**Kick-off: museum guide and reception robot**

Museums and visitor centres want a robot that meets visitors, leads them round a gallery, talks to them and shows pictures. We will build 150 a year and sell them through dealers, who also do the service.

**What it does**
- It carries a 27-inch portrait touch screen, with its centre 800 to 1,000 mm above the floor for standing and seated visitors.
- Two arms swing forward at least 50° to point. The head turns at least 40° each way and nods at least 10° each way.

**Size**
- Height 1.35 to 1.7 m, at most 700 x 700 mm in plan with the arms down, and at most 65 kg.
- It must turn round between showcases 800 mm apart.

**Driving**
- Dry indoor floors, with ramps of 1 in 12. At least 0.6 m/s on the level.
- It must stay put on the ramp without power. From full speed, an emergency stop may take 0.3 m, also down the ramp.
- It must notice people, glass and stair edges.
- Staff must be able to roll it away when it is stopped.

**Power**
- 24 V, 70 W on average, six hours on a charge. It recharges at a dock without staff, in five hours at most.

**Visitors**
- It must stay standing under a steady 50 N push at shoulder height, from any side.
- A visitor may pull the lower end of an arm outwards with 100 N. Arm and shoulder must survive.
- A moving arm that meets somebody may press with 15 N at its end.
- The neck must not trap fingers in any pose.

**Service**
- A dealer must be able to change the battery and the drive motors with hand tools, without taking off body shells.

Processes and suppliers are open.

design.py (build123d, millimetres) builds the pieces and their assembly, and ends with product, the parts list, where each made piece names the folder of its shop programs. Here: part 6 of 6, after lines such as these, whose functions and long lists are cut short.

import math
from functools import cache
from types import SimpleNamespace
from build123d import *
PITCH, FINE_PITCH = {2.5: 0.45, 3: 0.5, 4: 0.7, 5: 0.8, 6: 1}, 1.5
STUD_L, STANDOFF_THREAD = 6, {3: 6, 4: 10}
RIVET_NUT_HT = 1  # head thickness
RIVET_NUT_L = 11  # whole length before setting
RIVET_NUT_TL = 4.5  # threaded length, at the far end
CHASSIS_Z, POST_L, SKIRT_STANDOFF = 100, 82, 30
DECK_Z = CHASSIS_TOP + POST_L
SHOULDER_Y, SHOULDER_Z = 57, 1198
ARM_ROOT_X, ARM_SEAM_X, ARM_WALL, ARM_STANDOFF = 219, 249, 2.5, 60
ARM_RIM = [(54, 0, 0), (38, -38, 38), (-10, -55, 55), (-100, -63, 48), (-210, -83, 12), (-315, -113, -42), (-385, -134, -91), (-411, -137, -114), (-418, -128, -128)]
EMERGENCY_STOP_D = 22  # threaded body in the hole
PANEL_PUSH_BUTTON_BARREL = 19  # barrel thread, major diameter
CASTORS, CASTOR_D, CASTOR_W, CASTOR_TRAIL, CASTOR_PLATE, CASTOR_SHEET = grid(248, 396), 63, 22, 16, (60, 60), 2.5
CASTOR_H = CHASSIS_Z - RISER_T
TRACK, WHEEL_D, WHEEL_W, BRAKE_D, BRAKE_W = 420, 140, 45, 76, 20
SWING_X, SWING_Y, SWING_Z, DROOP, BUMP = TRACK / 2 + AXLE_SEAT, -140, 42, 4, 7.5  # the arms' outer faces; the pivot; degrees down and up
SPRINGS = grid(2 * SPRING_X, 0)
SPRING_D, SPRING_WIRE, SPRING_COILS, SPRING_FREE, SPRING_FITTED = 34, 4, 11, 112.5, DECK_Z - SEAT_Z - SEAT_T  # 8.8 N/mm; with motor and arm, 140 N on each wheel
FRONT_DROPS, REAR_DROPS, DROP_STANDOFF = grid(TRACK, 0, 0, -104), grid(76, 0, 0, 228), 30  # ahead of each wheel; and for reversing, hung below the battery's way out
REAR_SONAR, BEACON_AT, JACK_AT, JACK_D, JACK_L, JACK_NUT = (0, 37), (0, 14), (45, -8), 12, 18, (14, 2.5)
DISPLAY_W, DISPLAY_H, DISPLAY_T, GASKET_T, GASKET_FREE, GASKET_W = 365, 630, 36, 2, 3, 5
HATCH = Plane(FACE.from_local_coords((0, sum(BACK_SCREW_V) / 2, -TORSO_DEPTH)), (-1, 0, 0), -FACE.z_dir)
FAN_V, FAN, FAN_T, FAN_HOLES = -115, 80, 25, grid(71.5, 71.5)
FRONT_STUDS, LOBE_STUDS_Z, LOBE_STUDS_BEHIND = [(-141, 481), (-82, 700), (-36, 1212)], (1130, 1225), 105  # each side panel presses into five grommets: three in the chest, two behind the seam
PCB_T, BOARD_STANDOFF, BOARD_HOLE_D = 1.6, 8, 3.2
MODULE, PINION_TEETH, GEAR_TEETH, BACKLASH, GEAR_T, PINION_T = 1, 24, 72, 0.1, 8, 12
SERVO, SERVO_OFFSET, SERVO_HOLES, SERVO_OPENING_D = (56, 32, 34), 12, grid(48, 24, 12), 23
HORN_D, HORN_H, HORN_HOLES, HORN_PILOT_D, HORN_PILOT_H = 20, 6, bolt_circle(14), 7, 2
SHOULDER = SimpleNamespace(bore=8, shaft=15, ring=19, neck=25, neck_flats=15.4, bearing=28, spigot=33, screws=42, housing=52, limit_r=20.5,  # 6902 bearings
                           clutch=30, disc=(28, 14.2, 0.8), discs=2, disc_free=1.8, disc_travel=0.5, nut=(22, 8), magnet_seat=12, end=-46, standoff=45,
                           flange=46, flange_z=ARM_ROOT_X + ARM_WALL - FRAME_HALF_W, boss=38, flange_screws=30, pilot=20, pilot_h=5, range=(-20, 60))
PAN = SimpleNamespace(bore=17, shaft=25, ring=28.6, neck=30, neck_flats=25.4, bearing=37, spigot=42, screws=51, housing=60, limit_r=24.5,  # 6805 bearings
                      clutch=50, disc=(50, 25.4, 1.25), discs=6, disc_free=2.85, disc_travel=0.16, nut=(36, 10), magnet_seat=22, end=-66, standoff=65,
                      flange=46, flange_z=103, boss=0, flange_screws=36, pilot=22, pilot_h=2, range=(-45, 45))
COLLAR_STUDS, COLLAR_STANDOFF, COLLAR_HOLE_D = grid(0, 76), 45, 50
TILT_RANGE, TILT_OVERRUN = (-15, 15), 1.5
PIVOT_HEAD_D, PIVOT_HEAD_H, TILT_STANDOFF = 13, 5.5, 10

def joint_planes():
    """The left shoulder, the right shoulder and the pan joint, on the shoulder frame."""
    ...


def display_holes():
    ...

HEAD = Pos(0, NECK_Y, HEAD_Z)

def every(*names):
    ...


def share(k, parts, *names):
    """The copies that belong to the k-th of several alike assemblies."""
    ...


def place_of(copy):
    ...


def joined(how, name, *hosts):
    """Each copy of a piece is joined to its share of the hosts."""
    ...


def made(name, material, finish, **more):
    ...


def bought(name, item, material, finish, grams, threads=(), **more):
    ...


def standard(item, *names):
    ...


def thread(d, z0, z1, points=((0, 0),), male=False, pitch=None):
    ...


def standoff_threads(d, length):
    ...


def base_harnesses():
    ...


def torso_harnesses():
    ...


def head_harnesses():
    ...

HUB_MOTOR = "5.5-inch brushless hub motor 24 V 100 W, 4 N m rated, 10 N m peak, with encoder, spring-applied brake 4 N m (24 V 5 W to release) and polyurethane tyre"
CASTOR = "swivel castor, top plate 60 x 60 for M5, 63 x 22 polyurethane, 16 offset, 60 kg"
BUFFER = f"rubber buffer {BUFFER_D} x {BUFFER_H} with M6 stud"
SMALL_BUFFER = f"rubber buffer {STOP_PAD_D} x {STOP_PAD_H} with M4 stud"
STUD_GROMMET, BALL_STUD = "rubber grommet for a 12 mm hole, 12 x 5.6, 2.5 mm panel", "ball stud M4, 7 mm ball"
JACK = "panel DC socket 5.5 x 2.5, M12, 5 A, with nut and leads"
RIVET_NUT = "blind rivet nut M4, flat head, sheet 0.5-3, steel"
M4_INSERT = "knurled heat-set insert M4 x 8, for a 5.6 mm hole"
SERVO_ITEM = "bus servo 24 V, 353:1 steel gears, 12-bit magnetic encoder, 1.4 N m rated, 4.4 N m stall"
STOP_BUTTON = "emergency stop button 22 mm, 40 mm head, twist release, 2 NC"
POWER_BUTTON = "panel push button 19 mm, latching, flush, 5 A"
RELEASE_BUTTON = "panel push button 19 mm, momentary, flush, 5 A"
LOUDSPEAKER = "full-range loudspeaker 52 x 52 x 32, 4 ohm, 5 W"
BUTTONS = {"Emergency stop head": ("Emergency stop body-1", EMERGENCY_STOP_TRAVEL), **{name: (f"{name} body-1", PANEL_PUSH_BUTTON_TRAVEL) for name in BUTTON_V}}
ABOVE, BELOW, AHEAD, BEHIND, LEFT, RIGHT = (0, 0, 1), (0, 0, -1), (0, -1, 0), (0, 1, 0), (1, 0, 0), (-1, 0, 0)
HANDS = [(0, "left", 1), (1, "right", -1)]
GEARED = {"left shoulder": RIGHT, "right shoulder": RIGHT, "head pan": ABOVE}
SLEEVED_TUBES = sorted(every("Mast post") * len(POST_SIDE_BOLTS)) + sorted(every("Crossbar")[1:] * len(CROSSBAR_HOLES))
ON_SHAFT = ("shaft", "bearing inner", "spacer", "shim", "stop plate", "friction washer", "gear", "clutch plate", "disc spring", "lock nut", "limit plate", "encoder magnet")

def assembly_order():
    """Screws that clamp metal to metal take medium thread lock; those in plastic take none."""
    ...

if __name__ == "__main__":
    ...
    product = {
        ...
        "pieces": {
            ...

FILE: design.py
            **made("Eye board", "FR4", "green plastic"),
            **made("Encoder board", "FR4", "green plastic"),
            **bought("Hub motor stator", HUB_MOTOR, "steel", "steel", 1500),
            **bought("Hub motor wheel", HUB_MOTOR, "aluminium", "black rubber", 1300),
            **bought("Castor plate", CASTOR, "zinc steel", "zinc steel", 115),
            **bought("Castor fork", CASTOR, "zinc steel", "zinc steel", 175),
            **bought("Castor wheel", CASTOR, "PA6", "grey plastic", 60),
            **bought("Rim washer", "large washer 6.4 x 18 x 1.6", "zinc steel", "zinc steel", 2.8),
            **bought("Back washer", "large washer 4.3 x 12 x 1", "zinc steel", "zinc steel", 0.8),
            **{name: words for host in ("Cap", "Lid", "Door") for name, words in bought(f"{host} nut", RIVET_NUT, "zinc steel", "zinc steel", 1.38, thread(4, RIVET_NUT_HT - RIVET_NUT_L + RIVET_NUT_TL, RIVET_NUT_HT - RIVET_NUT_L)).items()},
            **bought("Skirt tie mount", "self-adhesive stand-off cable tie mount, 14 high", "PA6", "white plastic", 1),
            **bought("Dome tie mount", "self-adhesive stand-off cable tie mount, 14 high", "PA6", "white plastic", 1),
            **bought("Deck grommet", "rubber grommet for a 30 mm hole, 30 x 24, 6.4 mm panel", "rubber", "black rubber", 6),
            **bought("Loom grommet", "rubber grommet for a 30 mm hole, 30 x 24, 2 mm panel", "rubber", "black rubber", 4),
            **bought("Panel grommet", STUD_GROMMET, "rubber", "black rubber", 1),
            **bought("Collar grommet", STUD_GROMMET, "rubber", "black rubber", 1),
            **bought("Panel stud", BALL_STUD, "zinc steel", "zinc steel", 2.6, thread(4, 0, STUD_L, male=True)),
            **bought("Collar stud", BALL_STUD, "zinc steel", "zinc steel", 2.6, thread(4, 0, STUD_L, male=True)),
            **bought("Pivot bush", "flanged polymer plain bush 3/4 x 7/8 x 3/4 inch", "acetal (POM)", "grey plastic", 4),
            **bought("Bump stop", BUFFER, "rubber", "black rubber", 12, thread(6, 0, -STUD_L, male=True)),
            **bought("Rebound stop", SMALL_BUFFER, "rubber", "black rubber", 2, thread(4, 0, -STUD_L, male=True)),
            **bought("Spring guide", BUFFER, "rubber", "black rubber", 12, thread(6, 0, -STUD_L, male=True)),
            **bought("Stop pad", SMALL_BUFFER, "rubber", "black rubber", 2, thread(4, 0, -STUD_L, male=True)),
            **bought("Battery", "lithium-ion battery pack 24 V 20 Ah with protection board, thermistor, switch input and a standby output fused at 1 A", "ABS", "#2a5caa plastic", 4200),
            **bought("Wheel driver", "dual hub motor driver 24 V 2 x 7 A, 15 A peak, RS-485, with enable input, and a brake input wired through to both motor sockets", "aluminium", "dark grey paint", 430),
            **bought("Navigation computer", "fanless navigation computer 24 V 15 W with nine-axis inertial sensor", "aluminium", "dark grey paint", 520),
            **bought("Lidar", "lidar scanner 905 nm, 270 degrees, 20 m, USB 5 V 2 W", "ABS", "black plastic", 200),
            **bought("Drop sensor", "infrared distance sensor 40 to 300 mm, 5 V, with lead", "ABS", "black plastic", 5),
            **bought("Floor sensor", "time-of-flight distance sensor 30 to 1200 mm, 8 mm barrel, 5 V, with lead", "ABS", "black plastic", 3),
            **bought("Charging socket", JACK, "PA6", "black plastic", 6, thread(JACK_D, 0, -JACK_L, male=True, pitch=1)),
            **bought("Socket nut", JACK, "nickel brass", "nickel", 1, thread(JACK_D, 0, JACK_NUT[1], pitch=1)),
            **bought("Sonar", "ultrasonic range sensor 40 kHz, 5 V, one signal wire", "FR4", "black plastic", 9),
            **bought("Infrared receiver", "three-way infrared beacon receiver module 5 V", "FR4", "black plastic", 8),
            **bought("Arc LED tape", "white LED tape 24 V 2 W, self-adhesive, with lead", "silicone", "white plastic", 6),
            **bought("Side LED tape", "blue LED tape 24 V 2.5 W, self-adhesive, with lead", "silicone", "white plastic", 14),
            **bought("Arm LED tape", "blue COB LED tape 2.7 mm wide, 24 V 2.5 W, self-adhesive, with lead and plug", "silicone", "white plastic", 5),
            **bought("Ear lamp", "blue LED module 24 V 0.5 W, self-adhesive, with lead", "FR4", "white plastic", 8),
            **bought("Display", "27-inch open-frame touch display 1920 x 1080, 300 cd/m2, 12 V 25 W", "glass", "#1f3f8f plastic", 5500, thread(4, -DISPLAY_T, 10 - DISPLAY_T, sum(display_holes(), []))),
            **bought("Interface computer", "Android interface computer 12 V 10 W with stereo amplifier", "aluminium", "dark grey paint", 480),
            **bought("Converter", "DC-DC converter 24 V to 12 V 8 A, with leads", "aluminium", "dark grey paint", 240),
            **bought("Modem", "5G modem with built-in aerials, USB 5 V 3 W", "ABS", "black plastic", 70),
            **bought("Depth camera", "time-of-flight depth camera module, 70 x 58 degrees, USB 5 V 1.5 W, with lead", "ABS", "black plastic", 25),
            **bought("Microphone array", "four-microphone array, USB 5 V", "FR4", "black plastic", 10),
            **bought("Face camera", "2-megapixel camera module, USB 5 V", "FR4", "grey plastic", 6),
            **bought("Fan", "axial fan 80 x 80 x 25, 24 V 2 W, with M4 inserts", "ABS", "black plastic", 85, thread(4, 0, 10, FAN_HOLES)),
            **bought("Speaker frame", LOUDSPEAKER, "zinc steel", "zinc steel", 67),
            **bought("Speaker magnet", LOUDSPEAKER, "hard ferrite", "black ferrite", 37),
            **bought("Speaker cone", LOUDSPEAKER, "paper", "black paper", 1.4, flexible=True),
            **bought("Speaker terminals", LOUDSPEAKER, "tinned brass on fibre board", "tin", 0.4),
            **bought("Emergency stop body", STOP_BUTTON, "pa6", "yellow plastic", 14, thread(EMERGENCY_STOP_D, -13, -0.5, male=True, pitch=1.5)),
            **bought("Emergency stop head", STOP_BUTTON, "pa6", "red plastic", 14),
            **bought("Emergency stop nut", STOP_BUTTON, "pa6", "grey plastic", 4, thread(EMERGENCY_STOP_D, -8, -2, pitch=1.5)),
            **bought("Emergency stop contacts", STOP_BUTTON, "pa6", "grey plastic", 28),
            **bought("Power button body", POWER_BUTTON, "stainless steel 304", "stainless steel", 21.6, thread(PANEL_PUSH_BUTTON_BARREL, 0, -16, male=True, pitch=1)),
            **bought("Power button", POWER_BUTTON, "stainless steel 304", "stainless steel", 3.6),
            **bought("Power button nut", POWER_BUTTON, "nickel brass", "nickel", 4.2, thread(PANEL_PUSH_BUTTON_BARREL, -2, -5, pitch=1)),
            **bought("Release button body", RELEASE_BUTTON, "stainless steel 304", "stainless steel", 21.6, thread(PANEL_PUSH_BUTTON_BARREL, 0, -16, male=True, pitch=1)),
            **bought("Release button", RELEASE_BUTTON, "stainless steel 304", "stainless steel", 3.6),
            **bought("Release button nut", RELEASE_BUTTON, "nickel brass", "nickel", 4.2, thread(PANEL_PUSH_BUTTON_BARREL, -2, -5, pitch=1)),
            **bought("Servo", SERVO_ITEM, "aluminium", "dark grey paint", 115, thread(3, 0, 8, SERVO_HOLES)),
            **bought("Servo horn", SERVO_ITEM, "steel", "steel", 15, thread(2.5, -HORN_H, -0.2, HORN_HOLES)),
            **bought("Tilt bearing inner", "flanged ball bearing F688-2RS 8 x 16 x 5", "steel", "steel", 1.5),
            **bought("Tilt bearing outer", "flanged ball bearing F688-2RS 8 x 16 x 5", "steel", "steel", 3),
            **bought("Tilt pivot", "shoulder screw 8 x 10, M6, ISO 7379, 12.9", "steel", "steel", 11, thread(6, 0, -11, male=True)),
            **bought("Tilt stop pin", "shoulder screw 8 x 10, M6, ISO 7379, 12.9", "steel", "steel", 11, thread(6, 0, -11, male=True)),
            **bought("Shoulder shim", "shim ring 15 x 21 x 1", "steel", "steel", 1),
            **bought("Shoulder friction washer", "clutch friction washer 30 x 15.2 x 1.5", "phenolic laminate", "brown plastic", 1),
            **bought("Shoulder disc spring", "disc spring DIN 2093 C, 28 x 14.2 x 0.8, free height 1.8", "spring steel", "blackened steel", 3),
            **bought("Pan shim", "shim ring 25 x 31 x 1", "steel", "steel", 2),
            **bought("Pan friction washer", "clutch friction washer 50 x 25.2 x 1.5", "phenolic laminate", "brown plastic", 3),
            **bought("Pan disc spring", "disc spring DIN 2093 C, 50 x 25.4 x 1.25, free height 2.85", "spring steel", "blackened steel", 14),
            **bought("Shoulder lock nut", "thin nut DIN 936 M14 x 1.5", "zinc steel", "zinc steel", 17, thread(SHOULDER.shaft - 1, 0, SHOULDER.nut[1], pitch=FINE_PITCH)),
            **bought("Pan lock nut", "thin nut DIN 936 M24 x 1.5", "zinc steel", "zinc steel", 52, thread(PAN.shaft - 1, 0, PAN.nut[1], pitch=FINE_PITCH)),
            **bought("Tilt friction washer", "clutch friction washer 44 x 26.2 x 1.5", "phenolic laminate", "brown plastic", 2),
            **bought("Tilt shim", "shim ring 26 x 37 x 1", "steel", "steel", 4),
            **bought("Tilt wave spring", "crest-to-crest wave spring 35 x 27, free height 12, 220 N at 6", "spring steel", "steel", 6),
            **bought("Shoulder encoder magnet", "encoder ring magnet 32 x 12 x 4, magnetised across", "hard ferrite", "black ferrite", 13),
            **bought("Pan encoder magnet", "encoder ring magnet 32 x 22 x 4, magnetised across", "hard ferrite", "black ferrite", 8),
            **bought("Tilt encoder magnet", "encoder ring magnet 32 x 13 x 4, magnetised across", "hard ferrite", "black ferrite", 13),
            **bought("Shoulder standoff", "hexagon standoff M3 x 45, male-female, brass", "brass", "brass", 10, standoff_threads(3, SHOULDER.standoff)),
            **bought("Pan standoff", "hexagon standoff M3 x 65, male-female, brass", "brass", "brass", 14, standoff_threads(3, PAN.standoff)),
            **bought("Tilt standoff", "hexagon standoff M3 x 10, male-female, brass", "brass", "brass", 2, standoff_threads(3, TILT_STANDOFF)),
            **bought("Frame pin", "slotted spring pin 5 x 10, ISO 8752", "spring steel", "blackened steel", 1),
            **bought("Panel insert", M4_INSERT, "brass", "brass", 1.1, thread(4, 0, -8)),
            **bought("Face insert", M4_INSERT, "brass", "brass", 1.1, thread(4, 0, -8)),
            **bought("Deck standoff", "hexagon standoff M3 x 8, male-female, brass", "brass", "brass", 2, standoff_threads(3, BOARD_STANDOFF)),
            **bought("Drop standoff", "hexagon standoff M3 x 30, male-female, brass", "brass", "brass", 6.5, standoff_threads(3, DROP_STANDOFF)),
            **bought("Tray standoff", "hexagon standoff M3 x 8, male-female, brass", "brass", "brass", 2, standoff_threads(3, BOARD_STANDOFF)),
            **bought("Skirt standoff", "hexagon standoff M4 x 30, male-female, brass", "brass", "brass", 10, standoff_threads(4, SKIRT_STANDOFF)),
            **bought("Collar standoff", "hexagon standoff M4 x 45, male-female, brass", "brass", "brass", 16, standoff_threads(4, COLLAR_STANDOFF)),
            **bought("Arm standoff", "hexagon standoff M4 x 60, male-female, brass", "brass", "brass", 21, standoff_threads(4, ARM_STANDOFF)),
            **standard("ISO4762 M6x20", "Post screw", "Deck screw", "Pivot block screw"),
            **standard("ISO4762 M6x25", "Mast screw"),
            **standard("ISO4762 M6x40", "Dome bracket bolt", "Frame bolt", "Screen bracket bolt"),
            **standard("ISO4762 M6x65", "Tray bolt"),
            **standard("ISO7040 M6", "Dome bracket nut", "Frame nut", "Screen bracket nut", "Tray nut", "Tilt pivot nut"),
            **standard("ISO7040 M5", "Contact nut"),
            **standard("ISO4762 M5x10", "Limit screw"),
            **standard("ISO4762 M5x12", "Tilt draw screw"),
            **standard("ISO4035 M5", "Contact thin nut"),
            **standard("CLINCH M4", "Dome clinch nut", "Back clinch nut", "Modem clinch nut", "Front clinch nut", "Tray clinch nut"),
            **standard("ISO4032 M3", "Speaker nut"),
            **standard("ISO7380 M6x16", "Rim screw"),
            **standard("ISO4762 M5x20", "Castor screw"),
            **standard("ISO4762 M6x35", "Axle clamp screw"),
            **standard("ISO7380 M4x10", "Battery stop screw", "Hanger screw", "Deck unit screw", "Skirt screw", "Dome screw", "Modem screw", "Tray unit screw", "Display screw", "Shell bracket screw"),
            **standard("ISO7380 M4x10", "Front screw", "Back screw", "Hatch screw", "Fan screw", "Housing screw", "Yoke screw", "Face screw"),
            **standard("ISO7380 M4x12", "Arm light screw"),
            **standard("ISO7380 M4x16", "Cap screw", "Lid screw", "Door screw"),
            **standard("ISO4762 M4x12", "Arm flange screw"),  # 12.9, at 5 kN each: the flange carries 60 N m
            **standard("ISO7380 M3x6", "Drop sensor screw", "Deck board screw", "Body board screw", "Encoder screw"),
            **standard("ISO7380 M3x8", "Servo screw", "Head screw"),
            **standard("ISO7380 M3x12", "Speaker screw"),
            **standard("ISO4762 M2.5x16", "Pinion screw"),
            **standard("ISO4762 M2.5x22", "Horn screw"),
            **standard("TAPPING 2.9x9.5", "Receiver screw", "Sonar screw", "Depth camera screw", "Microphone screw", "Eye board screw", "Face camera screw", "Guard screw", "Neck screw"),
            **standard("INSERT M3x6", "Head insert"),
            **standard("BEARING 6902", "Shoulder bearing inner", "Shoulder bearing outer"),
            **standard("BEARING 6805", "Pan bearing inner", "Pan bearing outer"),
        },
        # Each large gear turns with its shaft, and the tilt hub with the head, only by the friction of its clutch
        "bodies": {
            "base": ["Chassis plate-1"],
            "swing axle": every("Twist beam", "Pivot pin", "Swing arm", "Spring seat", "Hub motor stator", "Axle clamp", "Axle clamp screw") + share(0, 2, "Spring guide"),
            **{f"{hand} wheel": share(k, 2, "Hub motor wheel") for k, hand, _ in HANDS},
            **{f"castor {part} {k + 1}": share(k, 4, f"Castor {part}") for k in range(4) for part in ("fork", "wheel")},
            **{f"{hand} arm": share(k, 2, *(f"Shoulder {piece}" for piece in ON_SHAFT), "Arm plate", "Arm flange screw", "Arm standoff", "Arm light", "Arm light core", "Arm LED tape", "Arm light screw")
               + [f"{hand.capitalize()} arm {piece}-1" for piece in ("inner", "outer", "panel")] for k, hand, _ in HANDS},
            **{f"{name} pinion": share(k, 4, "Servo horn") + share(k, 3, "Pinion", "Pinion screw") for k, name in enumerate(GEARED)},
            **{name.lower(): every(name) for name in BUTTONS},
            "neck": every(*(f"Pan {piece}" for piece in ON_SHAFT), "Yoke", "Yoke screw", "Neck guard", "Guard screw", "Tilt pivot", "Tilt pivot nut", "Tilt stop pin", "Tilt bearing inner", "Tilt encoder magnet")
            + share(3, 4, "Servo", "Servo screw"),
            "head": ["Servo horn-4"] + every("Head frame", "Horn screw", "Tilt bearing outer", "Head front", "Head rear", "Face insert", "Face screw", "Head insert", "Head screw", "Visor", "Eye ring", "Pupil", "Eye board",
                                             "Eye board screw", "Face camera", "Face camera screw", "Ear light", "Ear lamp", "Ear cap", "Cap", "Cap hook", "Cap nut", "Cap screw",
                                             "Tilt hub", "Tilt friction washer", "Tilt shim", "Tilt wave spring", "Tilt clutch plate", "Tilt draw screw", "Tilt standoff") + share(3, 4, "Encoder board", "Encoder screw"),
        },
        "joins": [
            # the mast and the swing axle are MIG-welded in jigs
            *joined("weld", "Mast foot", "Mast post"), *[[bar, post, "weld"] for bar in every("Crossbar") for post in every("Mast post")],
            *[[sleeve, tube, "weld"] for sleeve, tube in zip(every("Mast sleeve"), SLEEVED_TUBES)],
            *joined("weld", "Tray sleeve", "Mast post"), *joined("weld", "Swing arm", "Twist beam"), *joined("weld", "Pivot pin", "Swing arm"), *joined("weld", "Spring seat", "Swing arm"),
            *joined("press", "Frame pin", "Shoulder frame"), *joined("press", "Pivot bush", "Pivot block"), *joined("press", "Tilt bearing outer", "Head frame"),
            *[join for joint in ("Shoulder", "Pan") for join in joined("press", f"{joint} bearing outer", f"{joint} housing") + joined("press", f"{joint} bearing inner", f"{joint} shaft")],
            *joined("press", "Dome clinch nut", "Dome bracket"), *joined("press", "Back clinch nut", "Screen bracket"), *[[copy, "Screen bracket-1", "press"] for copy in every("Modem clinch nut")],
            *joined("press", "Front clinch nut", "Shell bracket"), *joined("press", "Tray clinch nut", "Electronics tray"),
            *joined("snap", "Deck grommet", "Deck"), ["Loom grommet-1", "Screen bracket-2", "snap"],  # rubber lips squeezed through the hole
            *[[copy, shell, "snap"] for copy, shell in zip(every("Panel grommet"), (["Torso front-1"] * len(FRONT_STUDS) + ["Torso back-1"] * len(LOBE_STUDS_Z)) * 2)], *joined("snap", "Panel stud", "Panel grommet"),
            *joined("snap", "Collar grommet", "Collar"), *joined("snap", "Collar stud", "Collar grommet"),
            *joined("glue", "Shoulder encoder magnet", "Shoulder shaft"), *joined("glue", "Pan encoder magnet", "Pan shaft"), *joined("glue", "Tilt encoder magnet", "Tilt pivot"),
            *[[copy, boss, "press"] for copy, boss in zip(every("Panel insert"), share(0, 2, "Panel boss", "Lobe boss") + share(1, 2, "Panel boss", "Lobe boss"))],
            *joined("press", "Face insert", "Head front"), *joined("press", "Head insert", "Head front"),
            # rivet nuts, set by stroke so that their bulge does not crush the plastic
            *joined("crimp", "Cap nut", "Head rear"), *joined("crimp", "Lid nut", "Dome"), *joined("crimp", "Door nut", "Skirt"),
            # bonded into the shells with methacrylate adhesive, on the nylon dome over a primer
            *[join for piece in ("Light arc", "Floor sensor holder") for join in joined("glue", piece, "Skirt")], *joined("glue", "Arc tape carrier", "Light arc"), *joined("glue", "Sonar holder", "Dome"), *joined("glue", "Sensor panel", "Floor sensor holder"),
            *[join for piece in ("Camera window", "Camera holder", "Microphone insert", "Seam lip") for join in joined("glue", piece, "Torso front")],
            *[join for piece in ("Side light", "Panel boss", "Lobe boss") for join in joined("glue", piece, "Left side panel", "Right side panel")],
            *joined("glue", "Floor sensor", "Floor sensor holder"), *joined("glue", "Arm plate", "Left arm inner", "Right arm inner"),
            *joined("glue", "Left arm outer", "Left arm inner"), *joined("glue", "Right arm outer", "Right arm inner"), *joined("glue", "Cap hook", "Cap"), *joined("glue", "Arm light", "Left arm panel", "Right arm panel"),
            *joined("glue", "Ear light", "Head rear"), *joined("glue", "Visor", "Head front"), *joined("glue", "Eye ring", "Visor"), *joined("glue", "Pupil", "Eye ring"),
            *joined("glue", "Battery pad", "Battery stop"), *joined("glue", "Screen gasket", "Torso front"),
            *joined("glue", "Skirt tie mount", "Skirt"), *joined("glue", "Dome tie mount", "Dome"),
            *joined("glue", "Arc LED tape", "Arc tape carrier"), *joined("glue", "Side LED tape", "Torso front"), *joined("glue", "Arm LED tape", "Arm light core"),
            *joined("glue", "Arm light core", "Left arm panel", "Right arm panel"), *joined("glue", "Ear lamp", "Ear light"), *joined("glue", "Ear cap", "Ear light"),
        ],
        "joints": [
            {"name": "springing", "type": "hinge", "on": "base", "moves": "swing axle", "at": [0, SWING_Y, SWING_Z], "axis": LEFT, "range": [-DROOP, BUMP], "holds_by": "load"},
            *[{"name": f"{hand} wheel", "type": "hinge", "on": "swing axle", "moves": f"{hand} wheel", "at": [side * TRACK / 2, 0, WHEEL_D / 2], "axis": LEFT} for _, hand, side in HANDS],
            *[{"name": f"castor swivel {k}", "type": "hinge", "on": "base", "moves": f"castor fork {k}", "at": [x, y, CASTOR_H], "axis": ABOVE} for k, (x, y) in enumerate(CASTORS, 1)],
            *[{"name": f"castor wheel {k}", "type": "hinge", "on": f"castor fork {k}", "moves": f"castor wheel {k}", "at": [x, y + CASTOR_TRAIL, CASTOR_D / 2], "axis": LEFT} for k, (x, y) in enumerate(CASTORS, 1)],
            *[{"name": f"{hand} shoulder", "type": "hinge", "on": "base", "moves": f"{hand} arm", "at": joint_planes()[k].origin, "axis": RIGHT, "range": SHOULDER.range} for k, hand, _ in HANDS],
            {"name": "head pan", "type": "hinge", "on": "base", "moves": "neck", "at": joint_planes()[2].origin, "axis": ABOVE, "range": PAN.range},
            {"name": "head tilt", "type": "hinge", "on": "neck", "moves": "head", "at": HEAD.position, "axis": LEFT, "range": TILT_RANGE},
            *[{"name": f"{name} pinion", "type": "hinge", "on": "base", "moves": f"{name} pinion", "at": place_of(f"Servo-{k}").origin, "axis": axis} for k, (name, axis) in enumerate(GEARED.items(), 1)],
            # the buttons' latches and springs are inside their bodies, and the stop button is let go by a twist
            *[{"name": name.lower(), "type": "slide", "on": "base", "moves": name.lower(), "at": place_of(body).origin, "axis": -HATCH.z_dir, "range": [0, travel], "holds_by": [f"{name}-1", body]}
              for name, (body, travel) in BUTTONS.items()],
        ],
        "stops": [{"joint": "springing", "at": -DROOP, "between": ["Swing arm-1", "Rebound stop-1"]}, {"joint": "springing", "at": BUMP, "between": ["Swing arm-1", "Bump stop-1"]}],
        "springs": [{"copy": f"Wheel spring-{k}", "from": ["base", [x, y, DECK_Z]], "to": ["swing axle", [x, y, DECK_Z - SPRING_FITTED]]} for k, (x, y) in enumerate(SPRINGS, 1)],
        "couples": [{"follows": f"{name} pinion", "drive": name, "ratio": -GEAR_TEETH / PINION_TEETH, "between": [pinion, gear]} for name, pinion, gear in zip(GEARED, every("Pinion"), every("Shoulder gear", "Pan gear"))],
        # Shoulders and pan: the servo's 1.4 N m through 3 to 1. The peak of all four is their clutch's; an absolute encoder behind each clutch gives the true angle after a slip.
        "drives": [
            *[{"joint": f"{hand} wheel", "by": share(k, 2, "Hub motor stator", "Hub motor wheel"), "rated": 4, "peak": 10, "speed": 573, "brake": True} for k, hand, _ in HANDS],
            *[{"joint": f"{hand} shoulder", "by": share(k, 4, "Servo", "Servo horn"), "rated": 3.5, "peak": 4, "speed": 45} for k, hand, _ in HANDS],
            {"joint": "head pan", "by": share(2, 4, "Servo", "Servo horn"), "rated": 2, "peak": 4, "speed": 60},
            {"joint": "head tilt", "by": share(3, 4, "Servo", "Servo horn"), "rated": 1.4, "peak": 2, "speed": 40},
        ],

        "rolls": {"along": AHEAD, "wheels": [[f"{hand} wheel", f"Hub motor wheel-{k + 1}"] for k, hand, _ in HANDS] + [[f"castor wheel {k}", f"Castor wheel-{k}"] for k in range(1, 5)]},
        # Rails. The battery gives 24 V through AWG12 and a 20 A fuse on the power board. It is charged through a 10 A fuse: at 8 A from the dock, through an ideal diode, or at 3 A from the socket.
        #   That takes 3 hours on the dock at rest, and 4 with everything on. The chassis board sees either charger on DOCKED, and then keeps the wheels still.
        #   WHEELS 24 V, 15 A fuse, AWG14, behind two 30 A relays in series: Wheel supply to the wheel driver; the two motor cables carry phases, brakes and encoders; commands come over Wheel bus.
        #   SERVO 24 V, 5 A fuse, behind the relays: Mast loom to the body board; with RS-485 on to the four servos (drivers and encoders inside) by the servo looms and Neck loom.
        #   DECK 24 V, 3 A fuse: navigation computer (Lidar cable, Network cable) and chassis board, whose 5 V feed sonars, floor and drop sensors and beacon, and which switches the light arcs.
        #   BODY 24 V, 5 A fuse: body board, whose 5 V feed the four encoder boards, and which switches fan, side, arm, eye and ear lights; and the converter, whose 12 V, 8 A feed display and interface computer.
        #   USB 5 V from the interface computer: touch, modem, microphones and the three cameras. Its amplifier drives the speakers.
        #   FEED 24 V, 1.1 A fuse: to both contacts of the stop button, by Mast loom and Button lead. STOP1 holds in the first relay and enables the wheel driver;
        #   STOP2 holds in the second and the precharge relay beside it. So either contact cuts all supply from the drives with no firmware, and the robot stops in 0.15 m from 0.7 m/s.
        #   BRAKE 24 V, 0.4 A, by Wheel stop lead: a relay takes it from STOP2 only while WHEELS is live and the chassis board gives RUN. At start-up, after a reset, on a driver fault or with a blown fuse the brakes are on.
        #   STANDBY 24 V, 1 A, from the battery whether it is on or off: the power button leads it to the battery's switch input. While the drives are dead, the release button leads it to BRAKE (PUSH, Release lead)
        #   for as long as it is held, and 12 N wheel the robot away. The robot switches itself off with a tenth of its charge left for this.
        #   At each start the chassis board closes the first relay, which charges the drivers through the precharge relay, a 0.2 A fuse and a resistor, then the second; LIVE shows it a welded contact in either.
        "harnesses": base_harnesses() + torso_harnesses() + head_harnesses(),
        "order": assembly_order(),
        "show": [
            {"light": True, "seconds": 0.3},
            {"move": {"roll": 600}, "seconds": 1.5},
            {"move": {"head pan": 40, "head tilt": -10, "left shoulder": 58}, "seconds": 1.4},
            {"move": {"head pan": -35, "head tilt": 14, "left shoulder": -10, "right shoulder": 58}, "seconds": 1.6},
            {"move": {"head pan": 0, "head tilt": 0, "left shoulder": 0, "right shoulder": 0}, "seconds": 1.4},
        ],
        "spec": {"grams": 50000, "volts": 24, "watts": 70, "run_hours": 6,
                 "loads": [{"on": "Left arm outer-1", "newtons": 100, "way": LEFT, "at": [ARM_SEAM_X, SHOULDER_Y + ARM_RIM[-3][2], SHOULDER_Z + ARM_RIM[-3][0]]}]},  # a visitor pulls at the arm
    }
